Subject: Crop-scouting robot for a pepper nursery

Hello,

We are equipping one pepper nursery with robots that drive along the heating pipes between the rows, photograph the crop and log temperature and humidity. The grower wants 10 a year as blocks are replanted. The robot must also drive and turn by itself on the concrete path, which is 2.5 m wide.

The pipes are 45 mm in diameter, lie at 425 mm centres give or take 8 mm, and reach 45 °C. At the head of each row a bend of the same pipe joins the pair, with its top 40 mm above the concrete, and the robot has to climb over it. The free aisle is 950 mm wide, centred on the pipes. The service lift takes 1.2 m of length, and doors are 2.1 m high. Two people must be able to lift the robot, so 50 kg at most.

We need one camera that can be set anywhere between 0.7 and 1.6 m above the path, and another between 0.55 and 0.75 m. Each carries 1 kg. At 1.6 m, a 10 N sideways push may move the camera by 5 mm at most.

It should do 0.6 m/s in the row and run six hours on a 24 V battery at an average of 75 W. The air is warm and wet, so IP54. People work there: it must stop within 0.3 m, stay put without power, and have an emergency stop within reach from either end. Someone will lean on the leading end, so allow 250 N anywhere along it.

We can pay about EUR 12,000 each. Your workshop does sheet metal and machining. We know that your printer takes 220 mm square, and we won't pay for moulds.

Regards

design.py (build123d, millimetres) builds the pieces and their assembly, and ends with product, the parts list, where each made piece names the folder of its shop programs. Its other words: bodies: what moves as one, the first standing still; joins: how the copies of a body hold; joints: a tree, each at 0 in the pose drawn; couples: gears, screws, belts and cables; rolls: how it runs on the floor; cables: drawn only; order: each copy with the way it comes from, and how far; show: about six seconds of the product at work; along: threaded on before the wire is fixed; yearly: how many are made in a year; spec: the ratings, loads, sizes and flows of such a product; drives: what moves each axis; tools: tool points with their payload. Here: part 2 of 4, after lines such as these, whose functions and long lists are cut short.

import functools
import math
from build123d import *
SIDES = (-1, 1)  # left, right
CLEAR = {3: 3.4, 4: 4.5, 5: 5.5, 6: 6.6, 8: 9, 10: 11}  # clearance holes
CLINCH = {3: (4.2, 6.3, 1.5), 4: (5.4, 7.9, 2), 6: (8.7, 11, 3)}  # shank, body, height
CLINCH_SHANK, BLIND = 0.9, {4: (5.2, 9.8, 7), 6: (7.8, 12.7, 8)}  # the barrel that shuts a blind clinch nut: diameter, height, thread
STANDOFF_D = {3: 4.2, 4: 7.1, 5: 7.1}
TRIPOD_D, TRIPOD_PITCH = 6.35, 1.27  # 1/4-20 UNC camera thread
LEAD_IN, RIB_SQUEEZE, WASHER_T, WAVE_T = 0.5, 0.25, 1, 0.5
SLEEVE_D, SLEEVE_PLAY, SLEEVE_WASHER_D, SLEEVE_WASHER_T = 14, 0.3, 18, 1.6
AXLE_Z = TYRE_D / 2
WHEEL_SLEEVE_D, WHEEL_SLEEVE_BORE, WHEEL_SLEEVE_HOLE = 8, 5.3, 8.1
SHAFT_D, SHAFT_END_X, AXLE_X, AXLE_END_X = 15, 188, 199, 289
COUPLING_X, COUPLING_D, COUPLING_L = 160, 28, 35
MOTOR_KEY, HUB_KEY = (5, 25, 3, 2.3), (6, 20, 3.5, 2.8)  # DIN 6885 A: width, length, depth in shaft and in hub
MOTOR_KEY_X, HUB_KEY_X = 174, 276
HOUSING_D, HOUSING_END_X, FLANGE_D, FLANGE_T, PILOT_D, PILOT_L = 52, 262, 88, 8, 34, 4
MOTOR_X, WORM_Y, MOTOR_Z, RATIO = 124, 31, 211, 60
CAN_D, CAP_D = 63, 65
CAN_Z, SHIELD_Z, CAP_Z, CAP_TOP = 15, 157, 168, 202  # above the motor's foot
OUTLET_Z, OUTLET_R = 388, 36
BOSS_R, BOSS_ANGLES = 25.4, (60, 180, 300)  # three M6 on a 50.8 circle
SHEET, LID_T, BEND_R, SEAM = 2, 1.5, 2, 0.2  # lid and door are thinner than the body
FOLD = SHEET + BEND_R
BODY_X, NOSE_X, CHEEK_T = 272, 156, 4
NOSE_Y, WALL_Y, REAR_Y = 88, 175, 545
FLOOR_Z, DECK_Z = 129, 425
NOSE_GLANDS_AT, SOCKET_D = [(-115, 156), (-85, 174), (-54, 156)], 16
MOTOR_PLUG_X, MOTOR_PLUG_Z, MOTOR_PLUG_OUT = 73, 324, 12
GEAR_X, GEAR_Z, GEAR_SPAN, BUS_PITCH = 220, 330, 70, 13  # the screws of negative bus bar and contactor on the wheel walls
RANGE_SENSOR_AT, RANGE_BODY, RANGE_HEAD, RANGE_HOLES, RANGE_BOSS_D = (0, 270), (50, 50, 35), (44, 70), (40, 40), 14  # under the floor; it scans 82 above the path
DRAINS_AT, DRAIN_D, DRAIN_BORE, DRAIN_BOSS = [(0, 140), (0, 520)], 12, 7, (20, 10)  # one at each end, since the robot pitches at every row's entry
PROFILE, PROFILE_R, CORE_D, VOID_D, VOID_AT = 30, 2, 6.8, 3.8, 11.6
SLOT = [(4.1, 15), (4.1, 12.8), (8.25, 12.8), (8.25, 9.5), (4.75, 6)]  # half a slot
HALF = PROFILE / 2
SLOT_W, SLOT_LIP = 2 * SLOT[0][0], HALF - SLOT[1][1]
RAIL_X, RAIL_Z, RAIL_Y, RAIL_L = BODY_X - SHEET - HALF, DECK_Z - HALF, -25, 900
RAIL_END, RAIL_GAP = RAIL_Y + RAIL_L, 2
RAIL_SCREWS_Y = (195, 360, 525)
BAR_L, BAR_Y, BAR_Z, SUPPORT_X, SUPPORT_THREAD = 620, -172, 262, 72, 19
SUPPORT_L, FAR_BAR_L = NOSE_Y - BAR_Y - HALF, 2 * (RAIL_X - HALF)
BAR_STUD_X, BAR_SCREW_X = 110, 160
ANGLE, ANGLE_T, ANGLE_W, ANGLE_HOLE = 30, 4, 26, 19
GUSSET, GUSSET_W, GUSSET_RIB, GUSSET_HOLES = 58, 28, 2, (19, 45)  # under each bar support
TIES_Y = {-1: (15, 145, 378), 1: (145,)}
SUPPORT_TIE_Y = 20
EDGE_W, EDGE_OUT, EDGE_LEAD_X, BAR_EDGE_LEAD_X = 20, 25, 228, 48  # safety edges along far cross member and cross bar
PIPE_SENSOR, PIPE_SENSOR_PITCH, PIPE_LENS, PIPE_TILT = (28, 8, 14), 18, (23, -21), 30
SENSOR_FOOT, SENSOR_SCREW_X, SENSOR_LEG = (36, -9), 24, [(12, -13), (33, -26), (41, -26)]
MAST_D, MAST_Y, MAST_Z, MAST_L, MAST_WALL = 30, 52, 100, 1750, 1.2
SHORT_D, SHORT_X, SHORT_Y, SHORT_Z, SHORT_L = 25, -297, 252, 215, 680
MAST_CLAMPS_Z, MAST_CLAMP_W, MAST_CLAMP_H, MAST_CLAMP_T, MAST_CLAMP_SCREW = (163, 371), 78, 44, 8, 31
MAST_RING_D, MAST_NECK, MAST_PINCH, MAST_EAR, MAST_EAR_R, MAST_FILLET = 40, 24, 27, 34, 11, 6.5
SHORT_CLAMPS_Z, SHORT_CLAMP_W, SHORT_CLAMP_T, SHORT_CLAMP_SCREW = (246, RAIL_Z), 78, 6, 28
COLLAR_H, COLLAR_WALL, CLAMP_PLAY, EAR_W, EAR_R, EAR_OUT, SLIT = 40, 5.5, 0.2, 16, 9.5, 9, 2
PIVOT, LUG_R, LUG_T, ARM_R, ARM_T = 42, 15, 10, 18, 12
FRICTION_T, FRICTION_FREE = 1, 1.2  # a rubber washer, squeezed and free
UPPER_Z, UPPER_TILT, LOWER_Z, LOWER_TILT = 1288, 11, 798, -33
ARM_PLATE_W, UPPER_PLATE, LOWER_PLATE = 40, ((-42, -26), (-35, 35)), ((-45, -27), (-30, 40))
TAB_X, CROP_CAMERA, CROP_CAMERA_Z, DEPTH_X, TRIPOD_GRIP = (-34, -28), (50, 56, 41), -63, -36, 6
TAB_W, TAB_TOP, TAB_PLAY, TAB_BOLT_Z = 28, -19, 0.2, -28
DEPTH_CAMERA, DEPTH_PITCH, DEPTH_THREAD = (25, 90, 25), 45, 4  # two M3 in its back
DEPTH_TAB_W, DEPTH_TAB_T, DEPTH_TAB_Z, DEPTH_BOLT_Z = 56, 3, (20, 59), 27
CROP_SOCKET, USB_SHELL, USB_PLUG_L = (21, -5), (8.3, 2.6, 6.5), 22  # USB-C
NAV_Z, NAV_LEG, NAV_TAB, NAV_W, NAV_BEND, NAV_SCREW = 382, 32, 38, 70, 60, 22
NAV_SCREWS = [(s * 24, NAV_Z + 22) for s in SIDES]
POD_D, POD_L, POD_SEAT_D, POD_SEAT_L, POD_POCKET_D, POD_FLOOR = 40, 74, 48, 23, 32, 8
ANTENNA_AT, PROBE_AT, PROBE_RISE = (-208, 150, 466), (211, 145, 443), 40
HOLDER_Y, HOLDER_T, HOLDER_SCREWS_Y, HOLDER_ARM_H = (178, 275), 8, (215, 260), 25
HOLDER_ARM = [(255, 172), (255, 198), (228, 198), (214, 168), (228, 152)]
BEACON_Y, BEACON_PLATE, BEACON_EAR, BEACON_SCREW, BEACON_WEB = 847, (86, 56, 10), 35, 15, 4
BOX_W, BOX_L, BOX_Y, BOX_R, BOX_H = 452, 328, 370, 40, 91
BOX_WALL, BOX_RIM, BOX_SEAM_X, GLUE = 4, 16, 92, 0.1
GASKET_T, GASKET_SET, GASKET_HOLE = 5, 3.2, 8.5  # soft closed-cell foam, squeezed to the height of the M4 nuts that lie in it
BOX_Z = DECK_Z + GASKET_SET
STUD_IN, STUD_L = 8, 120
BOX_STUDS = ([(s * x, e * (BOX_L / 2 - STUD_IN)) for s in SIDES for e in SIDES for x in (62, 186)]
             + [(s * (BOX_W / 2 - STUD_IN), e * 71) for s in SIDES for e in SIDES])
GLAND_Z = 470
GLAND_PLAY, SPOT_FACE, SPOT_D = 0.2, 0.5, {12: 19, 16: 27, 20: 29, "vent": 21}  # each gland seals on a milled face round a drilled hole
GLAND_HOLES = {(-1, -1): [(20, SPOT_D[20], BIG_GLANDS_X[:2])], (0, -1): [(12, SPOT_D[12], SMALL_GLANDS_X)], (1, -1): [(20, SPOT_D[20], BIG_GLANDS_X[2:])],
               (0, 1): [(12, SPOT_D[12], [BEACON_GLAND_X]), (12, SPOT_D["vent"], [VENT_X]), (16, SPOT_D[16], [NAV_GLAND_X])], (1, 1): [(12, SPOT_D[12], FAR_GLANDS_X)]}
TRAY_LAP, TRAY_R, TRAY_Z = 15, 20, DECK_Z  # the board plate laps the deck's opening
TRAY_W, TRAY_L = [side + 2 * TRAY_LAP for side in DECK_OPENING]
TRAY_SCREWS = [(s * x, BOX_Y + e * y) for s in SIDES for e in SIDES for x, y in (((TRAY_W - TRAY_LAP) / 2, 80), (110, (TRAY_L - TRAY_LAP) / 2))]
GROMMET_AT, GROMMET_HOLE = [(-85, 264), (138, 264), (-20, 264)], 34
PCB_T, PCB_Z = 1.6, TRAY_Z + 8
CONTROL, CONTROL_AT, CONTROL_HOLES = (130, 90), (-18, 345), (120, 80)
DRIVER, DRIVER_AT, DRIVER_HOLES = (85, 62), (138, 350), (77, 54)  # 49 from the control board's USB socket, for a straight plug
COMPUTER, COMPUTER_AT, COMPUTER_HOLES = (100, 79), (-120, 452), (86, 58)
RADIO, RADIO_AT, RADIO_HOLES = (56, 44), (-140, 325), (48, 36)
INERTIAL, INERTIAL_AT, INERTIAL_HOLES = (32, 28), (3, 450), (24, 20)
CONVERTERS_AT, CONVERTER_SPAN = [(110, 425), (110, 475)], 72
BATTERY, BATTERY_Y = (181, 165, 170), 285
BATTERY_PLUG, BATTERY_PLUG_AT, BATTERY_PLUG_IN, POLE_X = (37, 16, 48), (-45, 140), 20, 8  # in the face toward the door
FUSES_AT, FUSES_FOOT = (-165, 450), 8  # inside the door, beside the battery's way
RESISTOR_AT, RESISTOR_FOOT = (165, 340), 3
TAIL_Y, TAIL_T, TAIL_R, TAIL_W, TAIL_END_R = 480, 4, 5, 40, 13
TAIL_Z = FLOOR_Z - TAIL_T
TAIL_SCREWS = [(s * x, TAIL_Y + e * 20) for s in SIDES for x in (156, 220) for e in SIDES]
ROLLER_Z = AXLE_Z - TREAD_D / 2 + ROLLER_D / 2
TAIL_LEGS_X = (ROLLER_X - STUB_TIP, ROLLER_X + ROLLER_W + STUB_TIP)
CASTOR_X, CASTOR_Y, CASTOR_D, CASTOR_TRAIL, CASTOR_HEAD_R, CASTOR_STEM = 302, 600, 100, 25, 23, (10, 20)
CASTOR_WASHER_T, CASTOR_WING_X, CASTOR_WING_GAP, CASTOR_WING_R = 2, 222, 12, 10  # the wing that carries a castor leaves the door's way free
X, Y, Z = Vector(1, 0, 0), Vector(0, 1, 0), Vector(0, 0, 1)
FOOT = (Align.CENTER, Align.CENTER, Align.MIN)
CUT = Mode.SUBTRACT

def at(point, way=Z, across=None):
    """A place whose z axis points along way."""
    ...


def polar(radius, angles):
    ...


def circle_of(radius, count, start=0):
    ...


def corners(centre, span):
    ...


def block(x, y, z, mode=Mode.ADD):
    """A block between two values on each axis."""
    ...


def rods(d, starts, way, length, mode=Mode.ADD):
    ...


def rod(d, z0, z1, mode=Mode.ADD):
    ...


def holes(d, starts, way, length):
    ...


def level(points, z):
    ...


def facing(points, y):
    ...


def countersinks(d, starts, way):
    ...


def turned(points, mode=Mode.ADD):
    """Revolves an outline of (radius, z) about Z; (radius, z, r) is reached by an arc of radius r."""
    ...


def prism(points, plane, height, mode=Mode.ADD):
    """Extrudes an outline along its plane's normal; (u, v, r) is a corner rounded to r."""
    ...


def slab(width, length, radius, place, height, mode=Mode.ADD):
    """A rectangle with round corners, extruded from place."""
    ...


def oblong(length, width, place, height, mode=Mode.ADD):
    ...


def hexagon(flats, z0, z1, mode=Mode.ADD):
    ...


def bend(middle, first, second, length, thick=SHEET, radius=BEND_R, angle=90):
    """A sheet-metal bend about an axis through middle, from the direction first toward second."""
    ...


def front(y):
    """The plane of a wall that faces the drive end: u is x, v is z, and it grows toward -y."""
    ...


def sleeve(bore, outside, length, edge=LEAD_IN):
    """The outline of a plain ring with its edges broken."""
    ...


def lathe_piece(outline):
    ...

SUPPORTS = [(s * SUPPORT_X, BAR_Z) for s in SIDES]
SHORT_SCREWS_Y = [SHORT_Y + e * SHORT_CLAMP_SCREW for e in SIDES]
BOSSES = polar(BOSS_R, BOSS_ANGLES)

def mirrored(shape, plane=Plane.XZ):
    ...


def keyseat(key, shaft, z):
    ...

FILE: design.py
def make_right_tail_bracket():
    """A fork under the floor's corner for a roller, with a wing behind it for a castor."""
    # The legs are bent ahead of the axle and raked back to it, so that the wing runs wide past the rear screws
    inner, outer, knee = TAIL_LEGS_X[0] + TAIL_R, TAIL_LEGS_X[1] - TAIL_R, TAIL_Z - TAIL_R
    y, back, foot, waist = (TAIL_Y - TAIL_W, TAIL_Y), TAIL_Y + TAIL_W, ROLLER_Z - TAIL_END_R, knee - 20
    root, tip, end = y[1] + CASTOR_WING_GAP, CASTOR_X + CASTOR_HEAD_R, CASTOR_Y + CASTOR_HEAD_R
    web = [(inner, y[0]), (outer, y[0]), (outer, root, CASTOR_WING_R), (BODY_X, root, 30), (tip - 14, back, 30), (tip, end, CASTOR_HEAD_R - 1), (CASTOR_X - 15, end, 20),
           (CASTOR_WING_X, REAR_Y + 25, 20), (CASTOR_WING_X, REAR_Y, 8), (inner, back, 4)]
    leg = [(y[0], knee), (y[0], waist, 10), (TAIL_Y - TAIL_END_R, foot, 10), (TAIL_Y + TAIL_END_R, foot, 10), (TAIL_Y + TAIL_END_R, ROLLER_Z + TAIL_END_R, 10),
           (y[1], waist, 10), (y[1], knee)]
    with BuildPart() as bracket:
        prism(web, Plane.XY.offset(TAIL_Z), TAIL_T)
        for s, edge, face in zip(SIDES, (inner, outer), TAIL_LEGS_X):
            bend((edge, sum(y) / 2, knee), Z, X * s, TAIL_W, TAIL_T, TAIL_R)
            prism(leg, Plane.YZ.offset(face - TAIL_T * (s < 0)), TAIL_T)
            holes(CLEAR[6], [(face, TAIL_Y, ROLLER_Z)], X * s, TAIL_T)
        holes(CLEAR[6], level([p for p in TAIL_SCREWS if p[0] > 0], TAIL_Z), Z, TAIL_T)
        holes(CLEAR[CASTOR_STEM[0]], [(CASTOR_X, CASTOR_Y, TAIL_Z)], Z, TAIL_T)
    return bracket.part


def make_left_tail_bracket():
    return mirrored(make_right_tail_bracket(), Plane.YZ)


def make_castor_head():
    """Threaded stem, ball race and king pin."""
    r, (d, length) = CASTOR_HEAD_R, CASTOR_STEM
    return lathe_piece([(0, length), (d / 2 - 1, length), (d / 2, length - 1), (d / 2, 0), (r, 0), (r, -2.5), (r - 2, -8), (6, -8), (6, -15.1), (10, -15.1), (10, -18), (0, -18)])


def make_castor_fork():
    drop, r = CASTOR_D / 2 - TAIL_Z, CASTOR_HEAD_R
    with BuildPart() as fork:
        turned([(6.05, -8.05), (r - 2, -8.05), (r, -11), (r, -15), (6.05, -15)])
        for s in SIDES:
            prism([(14, -15), (-14, -15), (-CASTOR_TRAIL - 12, drop + 8, 10), (-CASTOR_TRAIL - 6, drop - 12, 6), (-CASTOR_TRAIL + 14, drop - 8, 6)],
                  Plane.YZ.offset(s * 16.25 - 1.25), 2.5)
        rods(8, [(-17.5, -CASTOR_TRAIL, drop)], X, 35)
        for s in SIDES:
            rods(13, [(s * 17.5, -CASTOR_TRAIL, drop)], X * s, 3)
    return fork.part


def make_castor_wheel():
    r = CASTOR_D / 2
    return lathe_piece([(4.05, -14.9), (10, -14.9), (12, -5), (r - 16, -5), (r - 14, -13), (r - 6, -13), (r, -7, -6), (r, 7), (r - 6, 13, -6), (r - 14, 13), (r - 16, 5),
                        (12, 5), (10, 14.9), (4.05, 14.9)])


# ---------------------------------------------------------------- profiles
def profile_outline():
    """The section's corners; the four outer ones are rounded."""
    side = [(HALF, HALF, PROFILE_R), *SLOT, *[(-u, v) for u, v in SLOT[::-1]]]
    out = []
    for _ in range(4):
        out += side
        side = [(-p[1], p[0], *p[2:]) for p in side]
    return out


PROFILE_VOIDS = corners((0, 0), (2 * VOID_AT, 2 * VOID_AT))


def profile(length, thread=0):
    with BuildPart() as bar:
        prism(profile_outline(), Plane.XY, length)
        rod(CORE_D, 0, length, CUT)
        holes(VOID_D, level(PROFILE_VOIDS, 0), Z, length)
        if thread:
            rod(8, 0, thread, CUT)
    return bar.part


def make_side_rail():
    return profile(RAIL_L)


def make_cross_bar():
    return profile(BAR_L)


def make_bar_support():
    return profile(SUPPORT_L, SUPPORT_THREAD)


def make_far_cross_member():
    return profile(FAR_BAR_L)


def make_corner_angle():
    with BuildPart() as angle:
        prism([(0, 0), (ANGLE, 0), (ANGLE, ANGLE_T), (ANGLE_T, ANGLE_T), (ANGLE_T, ANGLE), (0, ANGLE)], Plane.XY.offset(-ANGLE_W / 2), ANGLE_W)
        holes(CLEAR[6], [(ANGLE_HOLE, 0, 0)], Y, ANGLE_T)
        holes(CLEAR[6], [(0, ANGLE_HOLE, 0)], X, ANGLE_T)
    return angle.part


def make_gusset():
    # A die-cast bracket with a rib along each side
    inside = [(ANGLE_T, ANGLE_T), (GUSSET, ANGLE_T), (ANGLE_T, GUSSET)]
    with BuildPart() as gusset:
        prism([(0, 0), (GUSSET, 0), *inside[1:], (0, GUSSET)], Plane.XY.offset(-GUSSET_W / 2), GUSSET_W)
        prism(inside, Plane.XY.offset(GUSSET_RIB - GUSSET_W / 2), GUSSET_W - 2 * GUSSET_RIB, CUT)
        holes(CLEAR[6], [(u, 0, 0) for u in GUSSET_HOLES], Y, ANGLE_T)
        holes(CLEAR[6], [(0, v, 0) for v in GUSSET_HOLES], X, ANGLE_T)
    return gusset.part


def slot_foot(length):
    """What fills a slot: z = 0 is the profile's face, and the slot runs along x."""
    half = [(3.9, -0.4), (3.9, -SLOT_LIP), (7.5, -SLOT_LIP), (7.5, -5), (5, -7.5)]
    prism([(-u, v) for u, v in half] + half[::-1], Plane.YZ.offset(-length / 2), length)


def make_slot_nut():
    with BuildPart() as piece:
        slot_foot(16)
        rod(6, -8, 0, CUT)
    return piece.part


def make_tie_block():
    with BuildPart() as piece:
        slot_foot(8)
        block((-4, 4), (-SLOT_W / 2 - 0.04, SLOT_W / 2 + 0.04), (-SLOT_LIP, 0))  # tight between the lips
        slab(20, 22, 3, at((0, 0, 0)), 7)
        block((-3, 3), (-11, 11), (2, 4.5), CUT)
    return piece.part


def make_safety_edge(length):
    # A hollow rubber nose with its contacts inside, and a foot that slides into a profile's slot
    half = EDGE_W / 2
    with BuildPart() as edge:
        slot_foot(length)
        block((-length / 2, length / 2), (-3.9, 3.9), (-SLOT_LIP, 0))
        prism([(-half, 0), (half, 0), (half, EDGE_OUT - 10, 8), (5, EDGE_OUT, 6), (-5, EDGE_OUT, 6), (-half, EDGE_OUT - 10, 8)], Plane.YZ.offset(-length / 2), length)
    return edge.part


# A pipe sensor in its bracket: the lens is at its origin, and the beam runs along its -z
PIPE_EYE = Pos(0, *PIPE_LENS) * Rot(-PIPE_TILT, 0, 0)
PIPE_SENSOR_HOLES = [(PIPE_SENSOR[1] / 2, e * PIPE_SENSOR_PITCH / 2, PIPE_SENSOR[2] / 2) for e in SIDES]


def make_pipe_sensor():
    long, thick, deep = PIPE_SENSOR
    with BuildPart() as sensor:
        slab(thick, long, 1, at((0, 0, 0)), deep)
        holes(5, [(0, e * 4, 0) for e in SIDES], Z, 0.5)  # sender and receiver
        holes(3, PIPE_SENSOR_HOLES, -X, thick)
    return sensor.part


def make_sensor_bracket():
    # It lies under a profile, and its leg hangs beside the sensor
    leg, (end, tip), y = PIPE_SENSOR[1] / 2, SENSOR_FOOT, (SENSOR_LEG[0][0], SENSOR_LEG[-1][0])
    with BuildPart() as bracket:
        prism([(leg + FOLD, y[1]), (leg + FOLD, y[0]), (SENSOR_SCREW_X - 9, tip, 3), (end, tip, 3), (end, y[1], 10)], Plane.XY.offset(-SHEET), SHEET)
        bend((leg + FOLD, sum(y) / 2, -FOLD), Z, -X, y[1] - y[0])
        prism([(y[0], -FOLD), *[(*p, 4) for p in SENSOR_LEG], (y[1], -FOLD)], Plane.YZ.offset(leg), SHEET)
        holes(CLEAR[6], [(SENSOR_SCREW_X, 0, 0)], -Z, SHEET)
        holes(CLEAR[3], [(PIPE_EYE * Pos(p)).position for p in PIPE_SENSOR_HOLES], X, SHEET)
    return bracket.part


def make_end_cap():
    with BuildPart() as cap:
        slab(PROFILE, PROFILE, PROFILE_R, at((0, 0, 0)), 3)
        turned([(0, 0), (0, -10), *ribbed(CORE_D / 2, (9, 6, 3))])
    return cap.part


# ---------------------------------------------------------------- masts and cameras
def tube(d, length):
    with BuildPart() as mast:
        rod(d, 0, length)
        rod(d - 2 * MAST_WALL, 0, length, CUT)
    return mast.part


def make_tall_mast():
    return tube(MAST_D, MAST_L)


def make_short_mast():
    return tube(SHORT_D, SHORT_L)


def ribbed(radius, depths):
    """The side of a soft plug, from its tip up: each rib is squeezed by the bore."""
    return [p for z in depths for p in ((radius - 0.6, -z - 1), (radius + RIB_SQUEEZE, -z), (radius + RIB_SQUEEZE, 0.6 - z), (radius - 0.6, 0.6 - z))] + [(radius - 0.6, 0)]


def make_mast_cap(d):
    bore = d / 2 - MAST_WALL
    return lathe_piece([(0, 0), (bore - 2.5, 0), (bore - 2.5, -10), *ribbed(bore, (9, 6, 3)), (d / 2, 0), (d / 2, 2), (d / 2 - 1, 3), (0, 3)])


def mast_clamp_outline():
    back = NOSE_Y - MAST_Y
    with BuildSketch() as outline:
        Circle(MAST_RING_D / 2)
        Rectangle(MAST_NECK, back, align=(Align.CENTER, Align.MIN))
        Rectangle(EAR_W, MAST_EAR, align=(Align.CENTER, Align.MAX))
        with Locations((0, back)):
            Rectangle(MAST_CLAMP_W, MAST_CLAMP_T, align=(Align.CENTER, Align.MAX))
        fillet(outline.vertices().filter_by(lambda v: abs(abs(v.X) - MAST_NECK / 2) < 0.01 or abs(v.X) < EAR_W and v.Y > 1 - MAST_EAR), MAST_FILLET)
        fillet(outline.vertices().filter_by(lambda v: abs(v.X) > MAST_CLAMP_W / 2 - 1 and v.Y < back - 1), 2)
    return outline.sketch


def make_mast_clamp():
    """A flange clamp: its screw draws the slit shut on the tall mast."""
    z = (-MAST_CLAMP_H / 2, MAST_CLAMP_H / 2)
    outline = mast_clamp_outline()
    with BuildPart() as clamp:
        extrude(outline, z[1], both=True)
        fillet(clamp.edges().filter_by(Axis.X).group_by(Axis.Y)[0], MAST_EAR_R)
        rod(MAST_D + CLAMP_PLAY, *z, CUT)
        countersinks(MAST_D + CLAMP_PLAY + 2 * LEAD_IN, [(0, 0, z[1])], -Z)
        block((-SLIT / 2, SLIT / 2), (-MAST_EAR, 0), z, CUT)
        holes(CLEAR[5], [(-EAR_W / 2, -MAST_PINCH, 0)], X, EAR_W)
        holes(CLEAR[6], [(s * MAST_CLAMP_SCREW, NOSE_Y - MAST_Y, 0) for s in SIDES], -Y, MAST_CLAMP_T)
    return clamp.part


def collar_ring(d):
    """A ring for a mast of diameter d, with a pair of round ears on its +x side."""
    rod(d + 2 * COLLAR_WALL, -COLLAR_H / 2, COLLAR_H / 2)
    oblong(d / 2 + EAR_OUT + 2 * EAR_R, 2 * EAR_R, at(((d / 2 + EAR_OUT) / 2, EAR_W / 2, 0), -Y), EAR_W)


def collar_bore(d):
    rod(d + CLAMP_PLAY, -COLLAR_H / 2, COLLAR_H / 2, CUT)
    for e in SIDES:
        countersinks(d + CLAMP_PLAY + 2 * LEAD_IN, [(0, 0, e * COLLAR_H / 2)], Z * -e)
    block((0, d + EAR_OUT), (-SLIT / 2, SLIT / 2), (-COLLAR_H / 2, COLLAR_H / 2), CUT)
    holes(CLEAR[5], [(d / 2 + EAR_OUT, -EAR_W / 2, 0)], Y, EAR_W)


def make_short_mast_clamp():
    back = -SHORT_X - BODY_X
    with BuildPart() as clamp:
        collar_ring(SHORT_D)
        block((-back, 0), (-MAST_NECK / 2, MAST_NECK / 2), (-COLLAR_H / 2, COLLAR_H / 2))
        slab(SHORT_CLAMP_W, COLLAR_H, 5, at((-back, 0, 0), X), SHORT_CLAMP_T)
        collar_bore(SHORT_D)
        holes(SLEEVE_D + SLEEVE_PLAY, [(-back, e * SHORT_CLAMP_SCREW, 0) for e in SIDES], X, SHORT_CLAMP_T)
    return clamp.part


def camera_collar(d):
    with BuildPart() as collar:
        collar_ring(d)
        prism([(0, -LUG_R), (0, LUG_R), (-PIVOT, LUG_R), (-PIVOT, -LUG_R)], front(FRICTION_T / 2 + LUG_T), LUG_T)
        rods(2 * LUG_R, [(-PIVOT, FRICTION_T / 2, 0)], Y, LUG_T)
        collar_bore(d)
        holes(CLEAR[5], [(-PIVOT, FRICTION_T / 2, 0)], Y, LUG_T)
    return collar.part


def make_upper_collar():
    return camera_collar(MAST_D)


def make_lower_collar():
    return camera_collar(SHORT_D)


def arm_body(x, z):
    """A lug on the tilt axis (y), and the plate that it carries."""
    slab(x[1] - x[0], ARM_PLATE_W, 3, at((sum(x) / 2, 0, z[0])), z[1] - z[0])
    block((x[1] - 1, 0), (-FRICTION_T / 2 - ARM_T, -FRICTION_T / 2), (-ARM_R, ARM_R))
    rods(2 * ARM_R, [(0, -FRICTION_T / 2, 0)], -Y, ARM_T)
    holes(CLEAR[5], [(0, 0, 0)], -Y, ARM_T + FRICTION_T)


def make_upper_arm():
    """A pocket in the plate's lower end takes the camera's tab, and a bolt passes through both."""
    (face, back), (low, _) = UPPER_PLATE
    with BuildPart() as arm:
        arm_body(*UPPER_PLATE)
        block((TAB_X[0] - TAB_PLAY, TAB_X[1]), (-TAB_W / 2 - TAB_PLAY, TAB_W / 2 + TAB_PLAY), (low, TAB_TOP), CUT)
        holes(CLEAR[5], [(face, 0, TAB_BOLT_Z)], X, back - face)
    return arm.part


def make_camera_tab():
    low = CROP_CAMERA_Z - 11
    with BuildPart() as tab:
        slab(TAB_W, TAB_TOP - low, 5, at((TAB_X[0], 0, (low + TAB_TOP) / 2), X), TRIPOD_GRIP)
        holes(CLEAR[5], [(TAB_X[0], 0, TAB_BOLT_Z)], X, TRIPOD_GRIP)
        holes(CLEAR[6], [(TAB_X[0], 0, CROP_CAMERA_Z)], X, TRIPOD_GRIP)
    return tab.part


DEPTH_HOLES = [(DEPTH_CAMERA[0] / 2, e * DEPTH_PITCH / 2, DEPTH_CAMERA[2] / 2) for e in SIDES]
DEPTH_SEAT, DEPTH_TAB_X = Vector(DEPTH_X, 0, LOWER_PLATE[1][1]), DEPTH_X + DEPTH_CAMERA[0] / 2 + DEPTH_TAB_T


def make_lower_arm():
    """The camera stands on the plate's end, and a bolt holds its tab against the plate's back."""
    face, back = LOWER_PLATE[0]
    with BuildPart() as arm:
        arm_body(*LOWER_PLATE)
        holes(CLEAR[5], [(face, 0, DEPTH_BOLT_Z)], X, back - face)
    return arm.part


def make_depth_tab():
    (low, high), back = DEPTH_TAB_Z, LOWER_PLATE[0][1]
    half = [(TAB_W / 2, low, 3), (TAB_W / 2, DEPTH_SEAT.Z - 6, 6), (DEPTH_TAB_W / 2, DEPTH_SEAT.Z + 6, 4), (DEPTH_TAB_W / 2, high, 4)]
    with BuildPart() as tab:
        prism(half + [(-y, *rest) for y, *rest in half[::-1]], Plane.YZ.offset(back), DEPTH_TAB_X - back)
        block((back, DEPTH_TAB_X - DEPTH_TAB_T), (-DEPTH_TAB_W, DEPTH_TAB_W), (DEPTH_SEAT.Z - TAB_PLAY, high), CUT)
        holes(CLEAR[5], [(back, 0, DEPTH_BOLT_Z)], X, DEPTH_TAB_X - back)
        holes(CLEAR[3], [DEPTH_SEAT + Vector(p) for p in DEPTH_HOLES], X, DEPTH_TAB_T)
    return tab.part


def make_crop_camera():
    """It looks along -x from its 1/4-20 socket."""
    long, wide, high = CROP_CAMERA
    with BuildPart() as camera:
        slab(wide, high, 4, at((0, 0, 0), -X, Y), long)
        holes(30, [(-long, 0, 0)], X, 5)
        holes(TRIPOD_D, [(0, 0, 0)], -X, 9)
        oblong(*USB_SHELL[:2], at((0, *CROP_SOCKET), -X, Z), USB_SHELL[2], CUT)
    return camera.part


def make_camera_plug():
    with BuildPart() as plug:
        oblong(*USB_SHELL[:2], at((0, 0, 0), -X, Z), USB_SHELL[2])
        slab(12, 6.5, 2, at((0, 0, 0), X, Z), USB_PLUG_L - 6)
        rods(6, [(0, 0, 0)], X, USB_PLUG_L)
    return plug.part


def make_crop_lens():
    with BuildPart() as lens:
        rod(30, 0, 1)
        turned([(0, 1), (9, 1), (9, 3), (0, 4.5, -28)])
    return lens.part


def make_depth_camera():
    """It has a 1/4-20 socket underneath, and looks along -x."""
    deep, wide, high = DEPTH_CAMERA
    with BuildPart() as camera:
        slab(wide, high, 5, at((deep / 2, 0, high / 2), -X, Y), deep)
        oblong(wide - 8, high - 7, at((-deep / 2, 0, high / 2), X), 1, CUT)
        holes(9, [(-deep / 2, y, high / 2) for y in (-32, -14, 8, 30)], X, 2.5)
        holes(TRIPOD_D, [(0, 0, 0)], Z, 9)
        holes(3, DEPTH_HOLES, -X, DEPTH_THREAD)
    return camera.part


# The bracket's tab: z = 0 is its upper face, x runs along the wall, y away from the bend
NAV_TAB_PLACE = Pos(0, REAR_Y + FOLD, NAV_Z) * Rot(NAV_BEND - 90, 0, 0) * Pos(0, 0, -BEND_R)


def make_nav_bracket():
    # Tilts the navigation camera toward the pipes
    half = NAV_W / 2
    with BuildPart() as bracket:
        prism([(-half, NAV_Z), (half, NAV_Z), (half, NAV_Z + NAV_LEG, 5), (-half, NAV_Z + NAV_LEG, 5)], front(REAR_Y + SHEET), SHEET)
        bend((0, REAR_Y + FOLD, NAV_Z), -Y, -Z, NAV_W, angle=NAV_BEND)
        prism([(-half, 0), (half, 0), (half, NAV_TAB, 5), (-half, NAV_TAB, 5)], Plane(NAV_TAB_PLACE).offset(-SHEET), SHEET)
        holes(CLEAR[4], facing(NAV_SCREWS, REAR_Y), Y, SHEET)
        holes(CLEAR[6], [(NAV_TAB_PLACE * Pos(0, NAV_SCREW)).position], -Plane(NAV_TAB_PLACE).z_dir, SHEET)
    return bracket.part


# ---------------------------------------------------------------- antenna, probe and beacon
PROBE_WAY = Vector(0, -math.cos(math.radians(PROBE_RISE)), math.sin(math.radians(PROBE_RISE)))
PODS = [at(ANTENNA_AT), at(PROBE_AT, PROBE_WAY)]

def pod_holder(side, seat, way):
    """A foot on the side rail, an arm, and a seat with a pocket for the panel nut."""
    back = Vector(seat) - way * POD_FLOOR
    with BuildPart() as holder:
        slab(PROFILE - 2, HOLDER_Y[1] - HOLDER_Y[0], 4, at((side * RAIL_X, sum(HOLDER_Y) / 2, DECK_Z)), HOLDER_T)
        prism([(side * x, y, 3) for x, y in HOLDER_ARM], Plane.XY.offset(DECK_Z), HOLDER_ARM_H)
        rods(POD_SEAT_D, [seat], -way, POD_SEAT_L)
        holes(POD_SEAT_D + 2, [seat], way, POD_L)
        holes(SOCKET_D + 0.4, [seat], -way, POD_FLOOR)
        holes(POD_POCKET_D, [back], -way, POD_L)
        oblong(2 * POD_SEAT_L - 2 * POD_FLOOR - 2, 12, at(Vector(seat) - way * POD_SEAT_L, X * -side, way), POD_SEAT_D, CUT)  # cable notch
        holes(SLEEVE_D + SLEEVE_PLAY, [(side * RAIL_X, y, DECK_Z) for y in HOLDER_SCREWS_Y], Z, HOLDER_T)
    return holder.part


def make_antenna_holder():
    return pod_holder(-1, ANTENNA_AT, Z)


def make_probe_holder():
    return pod_holder(1, PROBE_AT, PROBE_WAY)


def make_pod():
    """The white housing of antenna and climate probe, with an M16 x 1.5 spigot."""
    r = POD_D / 2
    return lathe_piece([(0, -15), (SOCKET_D / 2, -15), (SOCKET_D / 2, 0), (r + 1.5, 0), (r + 1.5, 7), (r, 8), (r, POD_L - 2), (r - 2, POD_L, -2), (0, POD_L)])


def make_beacon_plate():
    wide, long, thick = BEACON_PLATE
    with BuildPart() as plate:
        slab(long, long, 10, at((0, 0, 0)), thick)
        oblong(wide, 20, at((0, 0, 0)), thick)
        holes(SLEEVE_D + SLEEVE_PLAY, [(0, e * BEACON_SCREW, 0) for e in SIDES], Z, thick)
        holes(SLEEVE_WASHER_D + 1, [(0, e * BEACON_SCREW, BEACON_WEB) for e in SIDES], Z, thick)
        holes(5, [(s * BEACON_EAR, 0, 0) for s in SIDES], Z, thick)
    return plate.part


def make_beacon():
    with BuildPart() as beacon:
        slab(55, 55, 10, at((0, 0, 0)), 22)
        fillet(beacon.edges().group_by(Axis.Z)[-1], 3)
        oblong(2 * BEACON_EAR + 14, 16, at((0, 0, 0)), 2.5)
        holes(CLEAR[4], [(s * BEACON_EAR, 0, 0) for s in SIDES], Z, 2.5)
        for s in SIDES:
            oblong(20, 5, at((s * 5, 0, 21), Z, Y), 1, CUT)
    return beacon.part


# ---------------------------------------------------------------- electronics box
def box_band(inset, z0, z1, mode):
    slab(BOX_W - 2 * inset, BOX_L - 2 * inset, BOX_R - inset, at((0, 0, z0)), z1 - z0, mode)


def gland_points(places, end):
    return [(x, end * BOX_L / 2, GLAND_Z - BOX_Z) for x in places]


@functools.cache
def box_ring():
    """The whole wall: a rim at the top and the bottom, a post at each stud and at each seam."""
    ledge, slope = BOX_H - 6, BOX_RIM - BOX_WALL
    with BuildPart() as room:
        box_band(BOX_WALL, BOX_WALL, ledge, Mode.ADD)
        chamfer(room.edges().group_by(Axis.Z)[-1], slope)
        box_band(BOX_RIM, 0, BOX_H, Mode.ADD)
    with BuildPart() as ring:
        box_band(0, 0, BOX_H, Mode.ADD)
        add(room.part, mode=CUT)
        posts = BOX_STUDS + [(s * BOX_SEAM_X, e * (BOX_L / 2 - STUD_IN)) for s in SIDES for e in SIDES]
        with Locations(*level(posts, 0)):
            Box(BOX_RIM - 2, BOX_RIM - 2, BOX_H, align=FOOT)
        for s in SIDES:
            block((s * (BOX_W / 2 - 1), s * (BOX_W / 2 - BOX_RIM + 1)), (-STUD_IN, STUD_IN), (0, BOX_H))
        holes(CLEAR[4], level(BOX_STUDS, 0), Z, BOX_H)
        for (_, end), rows in GLAND_HOLES.items():
            for d, face, places in rows:
                holes(d + GLAND_PLAY, gland_points(places, end), Y * -end, BOX_WALL)
                holes(face, gland_points(places, end), Y * -end, SPOT_FACE)
    return ring.part


def box_segment(side, end):
    """side is -1, 0 or 1 from left to right; end is -1 at the drive end. Each fits a printer's bed."""
    ring, gap = box_ring(), GLUE / 2
    x = (side * (BOX_SEAM_X + gap), side * BOX_W) if side else (gap - BOX_SEAM_X, BOX_SEAM_X - gap)
    with BuildPart() as segment:
        add(ring)
        block(x, (end * gap, end * BOX_L), (0, BOX_H), Mode.INTERSECT)
    return segment.part


def make_box_front_left():
    return box_segment(-1, -1)


def make_box_front():
    return box_segment(0, -1)


def make_box_front_right():
    return box_segment(1, -1)


def make_box_rear_left():
    return box_segment(-1, 1)


def make_box_rear():
    return box_segment(0, 1)


def make_box_rear_right():
    return box_segment(1, 1)


def make_lid():
    with BuildPart() as lid:
        box_band(0, 0, LID_T, Mode.ADD)
        holes(CLEAR[4], level(BOX_STUDS, 0), Z, LID_T)
    return lid.part


def make_gasket():
    # One under the wall and one under the lid
    with BuildPart() as gasket:
        box_band(0.5, 0, GASKET_T, Mode.ADD)
        box_band(BOX_RIM - 0.5, 0, GASKET_T, CUT)
        holes(GASKET_HOLE, level(BOX_STUDS, 0), Z, GASKET_T)
    return gasket.part


# ---------------------------------------------------------------- inside the box
BOARD_POSTS = [p for centre, span in ((CONTROL_AT, CONTROL_HOLES), (DRIVER_AT, DRIVER_HOLES), (COMPUTER_AT, COMPUTER_HOLES), (RADIO_AT, RADIO_HOLES),
                                      (INERTIAL_AT, INERTIAL_HOLES)) for p in corners(centre, span)]
CONVERTER_SCREWS = [(x + s * CONVERTER_SPAN / 2, y) for x, y in CONVERTERS_AT for s in SIDES]
PCB_HOLE, PCB_R = 3.2, 3


def make_board_plate():
    """It lies flat on the bare deck, and leads the heat of computer and converters into the body."""
    with BuildPart() as plate:
        slab(TRAY_W, TRAY_L, TRAY_R, at((0, BOX_Y, 0)), SHEET)
        holes(CLEAR[4], level(TRAY_SCREWS, 0), Z, SHEET)
        holes(STANDOFF_D[3], level(BOARD_POSTS + CONVERTER_SCREWS, 0), Z, SHEET)
        holes(GROMMET_HOLE, level(GROMMET_AT, 0), Z, SHEET)
    return plate.part


def bare_board(size, span):
    slab(*size, PCB_R, at((0, 0, 0)), PCB_T)
    holes(PCB_HOLE, level(corners((0, 0), span), 0), Z, PCB_T)


def make_control_board():
    with BuildPart() as board:
        bare_board(CONTROL, CONTROL_HOLES)
    return board.part


def make_motor_driver():
    with BuildPart() as driver:
        bare_board(DRIVER, DRIVER_HOLES)
        block((-30, 30), (-30, -20), (PCB_T, 15))  # left motor, supply, right motor
        holes(4, [(x, -25, 15) for x in range(-25, 26, 10)], -Z, 2)
        rods(12, [(x, -10, PCB_T) for x in (-7, 7)], Z, 16)
        for s in SIDES:
            for k in range(4):
                block((s * (16 + 5 * k), s * (18 + 5 * k)), (-14, 16), (PCB_T, 14))
            block((s * 15, s * 32), (20, 25), (PCB_T, 17))  # a motor's blade fuse
        block((-11, 11), (22, 28), (PCB_T, 9))  # signal socket
    return driver.part


def make_sense_resistor():
    """It is soldered to the driver, between the supply and the signal socket's last pin."""
    with BuildPart() as resistor:
        rods(2.5, [(0, -3.25, 2)], Y, 6.5)
        rods(0.6, [(0, -5.3, 2)], Y, 10.6)
        rods(0.8, [(0, e * 5, 0) for e in SIDES], Z, 2.4)
    return resistor.part


def make_computer_board():
    with BuildPart() as board:
        bare_board(COMPUTER, COMPUTER_HOLES)
        for x in (-27, -9, 9):
            block((x - 7.5, x + 7.5), (-39.5, -22), (PCB_T, 17))  # twin USB sockets
        block((22, 32), (-39.5, -25), (PCB_T, 12))  # supply jack
        block((-30, 30), (-20, 20), (-2, 0))  # processor module, underneath
    return board.part


def make_computer_cooler():
    """The heat spreader, between the processor and the board plate."""
    with BuildPart() as cooler:
        slab(76, 70, 3, at((0, 0, TRAY_Z + SHEET - PCB_Z)), PCB_Z - TRAY_Z - SHEET - 2)
    return cooler.part


def make_radio():
    with BuildPart() as radio:
        bare_board(RADIO, RADIO_HOLES)
        block((-16, 16), (-10, 12), (PCB_T, 6))
        rods(6, [(x, -14, 4.5) for x in (-10, 10)], -Y, 14)  # SMA sockets
        block((-6, 6), (14, 22), (PCB_T, 7))
    return radio.part


def make_inertial_unit():
    with BuildPart() as unit:
        bare_board(INERTIAL, INERTIAL_HOLES)
        block((-3, 3), (-1, 5), (PCB_T, 3))
        block((-6, 6), (-13, -7), (PCB_T, 8))
    return unit.part


def make_converter():
    with BuildPart() as converter:
        slab(58, 34, 3, at((0, 0, 0)), 20)
        oblong(CONVERTER_SPAN + 10, 12, at((0, 0, 0)), 2)
        holes(CLEAR[3], [(s * CONVERTER_SPAN / 2, 0, 0) for s in SIDES], Z, 2)
        for k in range(-3, 4):
            block((7 * k - 2, 7 * k + 2), (-17, 17), (16, 20), CUT)
    return converter.part


# ---------------------------------------------------------------- the bought gearmotor
WORM_DROP, WORM_IN = AXLE_Z - MOTOR_Z, MOTOR_X - NOSE_X


def make_right_gear_housing():
    """z runs out along the output shaft from the mounting face, and y up."""
    worm = (WORM_Y, 0, WORM_IN)
    up = lambda y: Vector(worm) + Y * y
    with BuildPart() as housing:
        rod(68, -52, -22)
        rod(PILOT_D - 0.05, -22, 3)
        rods(12, level(BOSSES, -22), Z, 22)
        for angle in BOSS_ANGLES:
            with Locations(Rot(0, 0, angle) * Pos(BOSS_R / 2, 0, -22)):
                Box(BOSS_R, 4, 18, align=FOOT)
        rods(24, [up(-32)], Y, 70)
        with Locations(at(up(27), Y)):
            Cone(12, 30, 10, align=FOOT)
        rods(60, [up(37)], Y, -WORM_DROP - 37)
        rod(52, -52, -25, CUT)
        rod(SHAFT_D + 0.06, -25, 3, CUT)
        holes(15, [up(-22)], Y, 80)
        holes(8.06, [up(-30)], Y, 10)
        holes(6, level(BOSSES, 0), -Z, 15)
    return housing.part


def make_left_gear_housing():
    return mirrored(make_right_gear_housing())


def make_gear_cover():
    return lathe_piece([(0, -54), (34, -54), (34, -52), (10, -52), (10, -38.1), (6.03, -38.1), (6.03, -51), (0, -51)])


def make_worm_wheel():
    # The teeth of wheel and worm are left off
    end, collar, r = SHAFT_END_X - NOSE_X, COUPLING_X - NOSE_X, SHAFT_D / 2
    with BuildPart() as wheel:
        turned([(0, -50), (6, -50), (6, -38), (24, -38), (24, -26), (14, -26), (14, -25.1), (r, -25.1), (r, 3.1), (r + 2, 3.1), (r + 2, collar), (r - 0.01, collar),
                (r - 0.01, end - LEAD_IN), (r - LEAD_IN, end), (0, end)])
        keyseat(MOTOR_KEY, SHAFT_D, MOTOR_KEY_X - NOSE_X)
    return wheel.part


def make_armature():
    """Worm, laminations with their windings, commutator and encoder magnet on one shaft."""
    with BuildPart() as armature:
        rod(8, WORM_DROP - 29, 178)
        rod(13, WORM_DROP - 17, WORM_DROP + 17)
        turned([(4, 15.1), (6, 15.1), (6, 24), (14, 24), (18, 28, -4), (18, 35), (21, 35), (21, 120), (18, 120), (18, 127), (14, 131, -4),
                (10, 131), (10, 153), (6, 153), (6, 159.9), (4, 159.9)])
        with Locations(*[Rot(0, 0, 30 * k) * Pos(21, 0, 35) for k in range(12)]):
            Box(4, 2, 85, align=FOOT, mode=CUT)
        rod(16, 173, 178)
    return armature.part


def make_armature_bearing():
    return lathe_piece(sleeve(8.06, 22, 7, 0.3))


def make_front_shield():
    r = CAN_D / 2
    return lathe_piece([(7.5, 0), (r, 0), (r, CAN_Z), (11, CAN_Z), (11, 8), (7.5, 8)])


def make_motor_can():
    r = CAN_D / 2
    return lathe_piece([(r - 3, CAN_Z), (r, CAN_Z), (r, SHIELD_Z), (r - 3, SHIELD_Z)])


def make_field_magnet():
    with BuildPart() as magnet:
        bend((0, 0, 77.5), X, Y, 90, 7, CAN_D / 2 - 10, 130)
    return magnet.part


def make_brush_shield():
    r = CAP_D / 2
    with BuildPart() as shield:
        turned([(11, SHIELD_Z), (r, SHIELD_Z), (r, CAP_Z), (7, CAP_Z), (7, CAP_Z - 1), (11, CAP_Z - 1)])
        for s in SIDES:
            block((s * 13, s * 26), (-5, 5), (138, SHIELD_Z))
            block((s * 13, s * 24), (-3, 3), (140, 149), CUT)
            rods(5, [(0, s * 19, CAP_Z)], Z, 11)
    return shield.part


def make_brush():
    with BuildPart() as brush:
        block((10.02, 24), (-3, 3), (140, 149))
    return brush.part


def make_encoder_board():
    with BuildPart() as board:
        rod(48, CAP_Z + 11, CAP_Z + 11 + PCB_T)
        with Locations(*level(polar(12, (0, 90)), CAP_Z + 6)):
            Box(4, 4, 5, align=FOOT)  # two Hall sensors in quadrature
    return board.part


def make_motor_cap():
    r, z = CAP_D / 2, OUTLET_Z - MOTOR_Z
    with BuildPart() as cap:
        turned([(r - 2.5, CAP_Z), (r, CAP_Z), (r, CAP_TOP), (r - 7, CAP_TOP), (r - 7, CAP_TOP - 4), (r - 2.5, CAP_TOP - 8)])
        rods(12, [(r - 2, 0, z)], X, OUTLET_R - r + 2)
    return cap.part


def make_cap_lid():
    with BuildPart() as lid:
        turned([(0, CAP_TOP), (CAP_D / 2, CAP_TOP), (CAP_D / 2, CAP_TOP + 1.5), (CAP_D / 2 - 0.5, CAP_TOP + 2), (22, CAP_TOP + 2), (21, CAP_TOP + 1.4), (0, CAP_TOP + 1.4)])
        rods(5, level(circle_of(27, 3, 30), CAP_TOP + 2), Z, 1)
    return lid.part


# ---------------------------------------------------------------- other bought units
def plug_body(place, length, mode=Mode.ADD):
    """The battery plug's section; a cut corner keys it."""
    u, v = BATTERY_PLUG[0] / 2, BATTERY_PLUG[1] / 2
    prism([(-u, -v), (u, -v), (u, v - 4), (u - 4, v), (-u, v)], Plane(place), length, mode)


BATTERY_SOCKET = at((BATTERY_PLUG_AT[0], BATTERY[1] / 2 - BATTERY_PLUG_IN, BATTERY_PLUG_AT[1]), Y)


def make_battery():
    face = BATTERY[1] / 2
    with BuildPart() as battery:
        slab(*BATTERY[:2], 6, at((0, 0, 0)), BATTERY[2])
        chamfer(battery.edges().group_by(Axis.Z)[0], 3)
        plug_body(BATTERY_SOCKET, BATTERY_PLUG_IN, CUT)
        prism([(-58, face), (-58, face + 36, 10), (58, face + 36, 10), (58, face), (48, face), (48, face + 26), (-48, face + 26), (-48, face)], Plane.XY.offset(80), 16)  # handle
    return battery.part


def make_battery_plug():
    with BuildPart() as plug:
        plug_body(at((0, 0, 0)), BATTERY_PLUG[2])
        holes(5.5, [(s * POLE_X, 0, 0) for s in SIDES], Z, BATTERY_PLUG[2])  # for the two leads and their contacts
    return plug.part


def wall_unit_foot(high):
    slab(GEAR_SPAN + 14, high, 4, at((0, 0, 0)), 8)
    holes(4, [(s * GEAR_SPAN / 2, 0, 0) for s in SIDES], Z, 8)


def make_bus_bar():
    with BuildPart() as bus:
        wall_unit_foot(22)
        block((-31, 31), (-7, 7), (8, 11))
        rods(5, [(BUS_PITCH * k, 0, 11) for k in range(-2, 3)], Z, 11)
    return bus.part


def make_fuse_block():
    with BuildPart() as fuses:
        slab(GEAR_SPAN + 14, 66, 4, at((0, 0, 0)), FUSES_FOOT)
        holes(CLEAR[4], [(s * GEAR_SPAN / 2, 0, 0) for s in SIDES], Z, FUSES_FOOT)
        block((-30, 30), (-30, 30), (FUSES_FOOT, 24))
        for x in (-18, 0, 18):
            block((x - 3, x + 3), (-10, 10), (24, 34))  # blade fuses
        rods(8, [(0, -21, 24), *[(x, 21, 24) for x in (-18, 0, 18)]], Z, 8)
    return fuses.part


def make_contactor():
    with BuildPart() as contactor:
        wall_unit_foot(28)
        rod(50, 0, 50)
        rods(8, [(x, 7, 50) for x in (-15, 0, 15)], Z, 8)  # break contact, common, make contact
        rods(4, [(s * 8, -13, 50) for s in SIDES], Z, 8)
    return contactor.part


def make_brake_resistor():
    with BuildPart() as resistor:
        slab(GEAR_SPAN + 10, 22, 2, at((0, 0, 0)), RESISTOR_FOOT)
        holes(CLEAR[4], [(s * GEAR_SPAN / 2, 0, 0) for s in SIDES], Z, RESISTOR_FOOT)
        block((-25, 25), (-8, 8), (RESISTOR_FOOT, 16))
        rods(4, [(s * 18, 0, 16) for s in SIDES], Z, 6)
    return resistor.part


def make_range_sensor():
    """A laser scanner that hangs from the floor. Its blind quarter faces the side, so that it looks out between the wheels at both ends."""
    d, low = RANGE_HEAD
    with BuildPart() as sensor:
        slab(*RANGE_BODY[:2], 4, at((0, 0, 0), -Z), RANGE_BODY[2])
        turned([(0, -RANGE_BODY[2]), (d / 2 - 3, -RANGE_BODY[2]), (d / 2, 12 - low), (d / 2, 2 - low), (d / 2 - 2, -low, 2), (0, -low)])
        rod(RANGE_BOSS_D, 0, SHEET)  # its lead leaves through the floor
        holes(3, level(corners((0, 0), RANGE_HOLES), 0), -Z, 8)
    return sensor.part


def make_stop_switch():
    with BuildPart() as switch:
        turned([(0, -46), (10, -46), (10, -12), (11, -12), (11, 0), (19.5, 0), (19.5, 3), (18, 7), (7.05, 7), (7.05, 3), (9, 3), (9, -4), (0, -4)])
    return switch.part


def make_stop_button():
    with BuildPart() as button:
        turned([(0, 0), (8.9, 0), (8.9, 3), (7, 3), (7, 11), (17, 11), (17, 16), (14, 19, -3), (0, 21, -50)])
    return button.part


def make_reset_button():
    return lathe_piece([(0, 0), (8.9, 0), (8.9, 3), (7, 3), (7, 10), (6, 11), (0, 11)])


def make_key_switch():
    return lathe_piece([(0, -36), (8, -36), (8, -14), (9.5, -14), (9.5, 0), (12.5, 0), (12.5, 3), (11, 5), (5.05, 5), (5.05, -4), (6.5, -4), (6.5, -8), (0, -8)])


def make_key():
    with BuildPart() as key:
        turned([(0, -7.95), (6.4, -7.95), (6.4, -4.05), (5, -4.05), (5, 5.5), (0, 5.5)])
        slab(18, 16, 5, at((0, -2, 13), Y), 4)
        holes(3, [(4, -2, 16)], Y, 4)
    return key.part


def make_key_tag():
    # Its thread is drawn among the cables
    with BuildPart() as tag:
        prism([(-5, 3, 4), (-11, -27, 8), (11, -27, 8), (5, 3, 4)], front(2), 4)
        holes(3, [(0, -2, -1)], Y, 4)
    return tag.part


def make_panel_socket():
    """An M16 x 1.5 panel socket with its cap screwed on."""
    return lathe_piece([(0, -16), (SOCKET_D / 2, -16), (SOCKET_D / 2, 0), (12.5, 0), (12.5, 3), (11, 3), (11, 5), (12, 5), (12, 15), (8, 18), (7, 23), (0, 23)])


def make_motor_plug():
    """An M16 x 1.5 six-pin socket with its elbow plug, whose lead leaves along y."""
    with BuildPart() as plug:
        turned([(0, -16), (SOCKET_D / 2, -16), (SOCKET_D / 2, 0), (11, 0), (11, 6), (9, 7), (9, 15), (4, 20, -5), (0, 20)])
        with Locations(at((0, 0, MOTOR_PLUG_OUT), Y)):
            Cone(7.5, 5.5, 20, align=FOOT)
    return plug.part


GLANDS = {12: (15, 22, 6), 16: (22, 23, 8), 20: (24, 28, 10)}  # across flats, height, bore


def make_gland(d):
    flats, high, bore = GLANDS[d]
    r = flats / 2
    with BuildPart() as gland:
        turned([(bore / 2, -10), (d / 2, -10), (d / 2, high - 12), (r - 0.2, high - 12), (r - 0.2, high - 4), (r - 4.2, high, -4), (bore / 2, high)])
        hexagon(flats, 0, 4)
        hexagon(flats, high - 14, high - 6)
        rod(bore, -10, high, CUT)
    return gland.part


def make_gland_insert(d, cable=0):
    """The gland's rubber: blind, or bored for a cable."""
    _, high, bore = GLANDS[d]
    with BuildPart() as insert:
        rod(bore * 1.1, high - 10, high)  # as it is before the cap squeezes it
        if cable:
            rod(cable, high - 10, high, CUT)
    return insert.part


def make_vent():
    with BuildPart() as vent:
        rod(12, -10, 0)
        hexagon(17, 0, 3)
        rod(16, 3, 7)
    return vent.part


def make_drain():
    """Water runs down its bore, and out sideways under its cap."""
    with BuildPart() as drain:
        add(make_vent())
        rod(DRAIN_BORE, -DRAIN_BOSS[1], 6, CUT)
        holes(2.5, [(-10, 0, 4.6)], X, 20)
    return drain.part


def make_grommet():
    r = GROMMET_HOLE / 2
    return lathe_piece([(r - 3, -SHEET - 2), (r + 2, -SHEET - 2), (r + 2, -SHEET), (r, -SHEET), (r, 0), (r + 2, 0), (r + 2, 2), (r - 3, 2)])


# ---------------------------------------------------------------- standard parts
SOCKET_KEY = {3: 2.5, 4: 3, 5: 4, 6: 5, TRIPOD_D: 4.76, 8: 6}
CAP_HEAD = {3: 5.5, 4: 7, 5: 8.5, 6: 10, TRIPOD_D: 9.5, 8: 13}
BUTTON_HEAD = {3: (5.7, 2), 4: (7.6, 2.5), 5: (9.5, 3), 6: (10.5, 4), 8: (14, 5)}
NUT = {4: (7, 3.2), 5: (8, 4.7), 6: (10, 5.2), 10: (16, 8.4)}
PANEL_NUT = {12: 17, 16: 22, 19: 23, 20: 26, 22: 27}


def shank(d, length):
    tip = min(0.12 * d, 0.6)
    return [(0, -length), (d / 2 - tip, -length), (d / 2, tip - length)]


@functools.cache
def cap_screw(d, length):
    r = CAP_HEAD[d] / 2
    with BuildPart() as screw:
        turned([*shank(d, length), (d / 2, 0), (r, 0), (r, 0.9 * d), (0.9 * r, d), (0, d)])
        hexagon(SOCKET_KEY[d], 0.45 * d, d, CUT)
    return screw.part


@functools.cache
def button_screw(d, length):
    (head, key), high = BUTTON_HEAD[d], 0.55 * d
    with BuildPart() as screw:
        turned([*shank(d, length), (d / 2, 0), (head / 2, 0), (head / 2, 0.15 * high), (0.2 * head, high, -0.6 * head), (0, high)])
        hexagon(key, 0.4 * high, high, CUT)
    return screw.part


@functools.cache
def sunk_screw(length):
    with BuildPart() as screw:
        turned([*shank(6, length), (3, -3.72), (6.72, 0), (0, 0)])
        hexagon(4, -2.6, 0, CUT)
    return screw.part


def set_screw(d, length):
    with BuildPart() as screw:
        turned([*shank(d, length), (d / 2, 0), (0, 0)])
        hexagon(d / 2, -length / 2, 0, CUT)
    return screw.part


@functools.cache
def nut(d, locking=False):
    flats, high = NUT[d]
    with BuildPart() as piece:
        hexagon(flats, 0, high)
        turned([(0, 0), (flats / 2, 0), (0.58 * flats, 0.06 * flats), (0.58 * flats, high - 0.06 * flats), (flats / 2, high), (0, high)], Mode.INTERSECT)
        if locking:
            turned([(0, high), (0.47 * flats, high), (0.4 * flats, high + 0.3 * d), (0, high + 0.3 * d)])
        rod(d, 0, high + d, CUT)
    return piece.part


@functools.cache
def panel_nut(d):
    with BuildPart() as piece:
        hexagon(PANEL_NUT[d], 0, 5)
        rod(d, 0, 5, CUT)
    return piece.part


def make_wing_nut():
    with BuildPart() as piece:
        turned([(0, 0), (5, 0), (4, 6.5), (0, 6.5)])
        for s in SIDES:
            prism([(s * 3, 2.3), (s * 4.6, 2.3), (s * 12.5, 11.5), (s * 8.5, 13), (s * 3, 6.5)], front(1), 2)
        rod(5, 0, 13, CUT)
    return piece.part


@functools.cache
def ring(bore, outside, z0, z1):
    return lathe_piece([(bore / 2, z0), (outside / 2, z0), (outside / 2, z1), (bore / 2, z1)])


@functools.cache
def clinch_nut(d):
    neck, body, high = CLINCH[d]
    return lathe_piece([(d / 2, -CLINCH_SHANK), (neck / 2, -CLINCH_SHANK), (neck / 2, 0), (body / 2, 0), (body / 2, high), (d / 2, high)])


@functools.cache
def blind_nut(d):
    """Closed at its far end, so that no water follows a screw into the body."""
    (neck, body, high), (barrel, top, _) = CLINCH[d], BLIND[d]
    return lathe_piece([(d / 2, -CLINCH_SHANK), (neck / 2, -CLINCH_SHANK), (neck / 2, 0), (body / 2, 0), (body / 2, high), (barrel / 2, high), (barrel / 2, top),
                        (0, top), (0, top - 1), (d / 2, top - 1)])


@functools.cache
def pin(d, z0, z1):
    c = 0.1 * d
    return lathe_piece([(0, z0), (d / 2 - c, z0), (d / 2, z0 + c), (d / 2, z1 - c), (d / 2 - c, z1), (0, z1)])


def make_sleeve(length):
    return ring(CLEAR[6], SLEEVE_D, 0, length)


def make_wheel_sleeve(length):
    return lathe_piece(sleeve(WHEEL_SLEEVE_BORE, WHEEL_SLEEVE_D, length, 0.1))


def make_stud():
    return lathe_piece([(0, 0), (2.5, 0), (2.5, 15.4), (1.9, 16), (0, 16)])


def inner_ring(bearing):
    return ring(bearing[0], bearing[3], 0, bearing[2])


def outer_ring(bearing):
    return ring(bearing[3] + 0.1, bearing[1], 0, bearing[2])


def make_circlip(bore, outside, thick):
    with BuildPart() as clip:
        rod(outside, 0, thick)
        rod(bore, 0, thick, CUT)
        block((0, outside), (-0.07 * outside, 0.07 * outside), (0, thick), CUT)
    return clip.part


def make_parallel_key(key):
    with BuildPart() as piece:
        oblong(key[1], key[0], at((0, 0, 0), X, Z), key[0])
    return piece.part


# ---------------------------------------------------------------- places
def axle(side, x, u=0, v=0, inward=False):
    """On a drive axle, x from the centre plane, with z pointing outward."""
    return at((side * x, 0, AXLE_Z), X * side) * Pos(u, v) * Rot(180 * inward, 0, 0)


def tail(side, x, inward=False):
    return at((side * x, TAIL_Y, ROLLER_Z), X * side) * Rot(180 * inward, 0, 0)


def motor(side, z=0):
    return Pos(side * MOTOR_X, WORM_Y, MOTOR_Z + z)


def outlet_way(side):
    """From a motor's axis toward its plug on the nose."""
    return Vector(side * (MOTOR_PLUG_X - MOTOR_X), NOSE_Y - MOTOR_PLUG_OUT - WORM_Y, 0).normalized()


def key_place(side, x, key, shaft):
    return axle(side, x, shaft / 2 - key[2])


UPPER, LOWER = Pos(0, MAST_Y, UPPER_Z), Pos(SHORT_X, SHORT_Y, LOWER_Z)
UPPER_ARM, LOWER_ARM = UPPER * Pos(-PIVOT) * Rot(0, UPPER_TILT, 0), LOWER * Pos(-PIVOT) * Rot(0, LOWER_TILT, 0)
UPPER_BACK, LOWER_BACK = Plane(UPPER_ARM).x_dir, Plane(LOWER_ARM).x_dir
CROP_PLACE, DEPTH_PLACE = UPPER_ARM * Pos(TAB_X[0], 0, CROP_CAMERA_Z), LOWER_ARM * Pos(DEPTH_SEAT)
NAV_PLACE = NAV_TAB_PLACE * Pos(0, NAV_SCREW) * Rot(0, 0, -90)
MAST_CLAMPS = [Pos(0, MAST_Y, z) for z in MAST_CLAMPS_Z]
SHORT_CLAMPS = [Pos(SHORT_X, SHORT_Y, z) * Rot(0, 0, 180) for z in SHORT_CLAMPS_Z]
SHORT_SCREWS = [at((-BODY_X, y, z), -X) for z in SHORT_CLAMPS_Z for y in SHORT_SCREWS_Y]
BOX = Pos(0, BOX_Y, BOX_Z)
BEACON_PLACE = Pos(RAIL_X, BEACON_Y, DECK_Z)
TAG_AT = Vector(-199, 166, 347)
# Pinch screws, at the middle of their slits: tall mast clamps, short mast clamps, upper and lower collar
PINCHES = ([p * at((0, -MAST_PINCH, 0), -X) for p in MAST_CLAMPS] + [p * at((SHORT_D / 2 + EAR_OUT, 0, 0), Y) for p in SHORT_CLAMPS]
           + [UPPER * at((MAST_D / 2 + EAR_OUT, 0, 0), -Y), LOWER * at((SHORT_D / 2 + EAR_OUT, 0, 0), -Y)])
PIVOTS = [p * at((-PIVOT, 0, 0), -Y) for p in (UPPER, LOWER)]
OVER = Rot(180, 0, 0)
# Corner angles: cross bar to its supports, far cross member to the side rails
ANGLES = ([at((s * (SUPPORT_X + HALF), BAR_Y + HALF, BAR_Z), Z * s, X * s) for s in SIDES]
          + [at((s * (RAIL_X - HALF), RAIL_END - PROFILE, RAIL_Z), Z * s, X * -s) for s in SIDES])
ACROSS_NUTS = [p * at((ANGLE_HOLE, 0, 0), Y, X) for p in ANGLES]
ALONG_NUTS = [p * at((0, ANGLE_HOLE, 0), X, Y) for p in ANGLES]
GUSSETS = [at((x, NOSE_Y, z - HALF), X, -Y) for x, z in SUPPORTS]
GUSSET_NUTS = [p * at((u, 0, 0), Y, X) for p in GUSSETS for u in GUSSET_HOLES]
RAIL_SIDE_NUTS = [at((s * (RAIL_X + HALF), y, RAIL_Z), X * s, Y) for s in SIDES for y in RAIL_SCREWS_Y]
SHORT_NUTS = [at((-RAIL_X - HALF, y, RAIL_Z), -X, Y) for y in SHORT_SCREWS_Y]
HOLDER_NUTS = [at((s * RAIL_X, y, DECK_Z), Z, Y) for s in SIDES for y in HOLDER_SCREWS_Y]
BEACON_NUTS = [at((RAIL_X, BEACON_Y + e * BEACON_SCREW, DECK_Z), Z, Y) for e in SIDES]
BAR_NUTS = [at((x, BAR_Y, BAR_Z + HALF)) for x in (BAR_STUD_X, BAR_SCREW_X)]
TIES = [at((s * RAIL_X, y, DECK_Z), Z, Y) for s in SIDES for y in TIES_Y[s]] + [at((SUPPORT_X - HALF, SUPPORT_TIE_Y, BAR_Z), -X, Y)]

END_CAPS = ([at((RAIL_X, RAIL_Y, RAIL_Z), -Y)] + [at((s * RAIL_X, RAIL_END, RAIL_Z), Y) for s in SIDES]
            + [at((s * BAR_L / 2, BAR_Y, BAR_Z), X * s) for s in SIDES])
BOX_FRONT, BOX_REAR, GLAND_WALL = BOX_Y - BOX_L / 2 + SPOT_FACE, BOX_Y + BOX_L / 2 - SPOT_FACE, BOX_WALL - SPOT_FACE
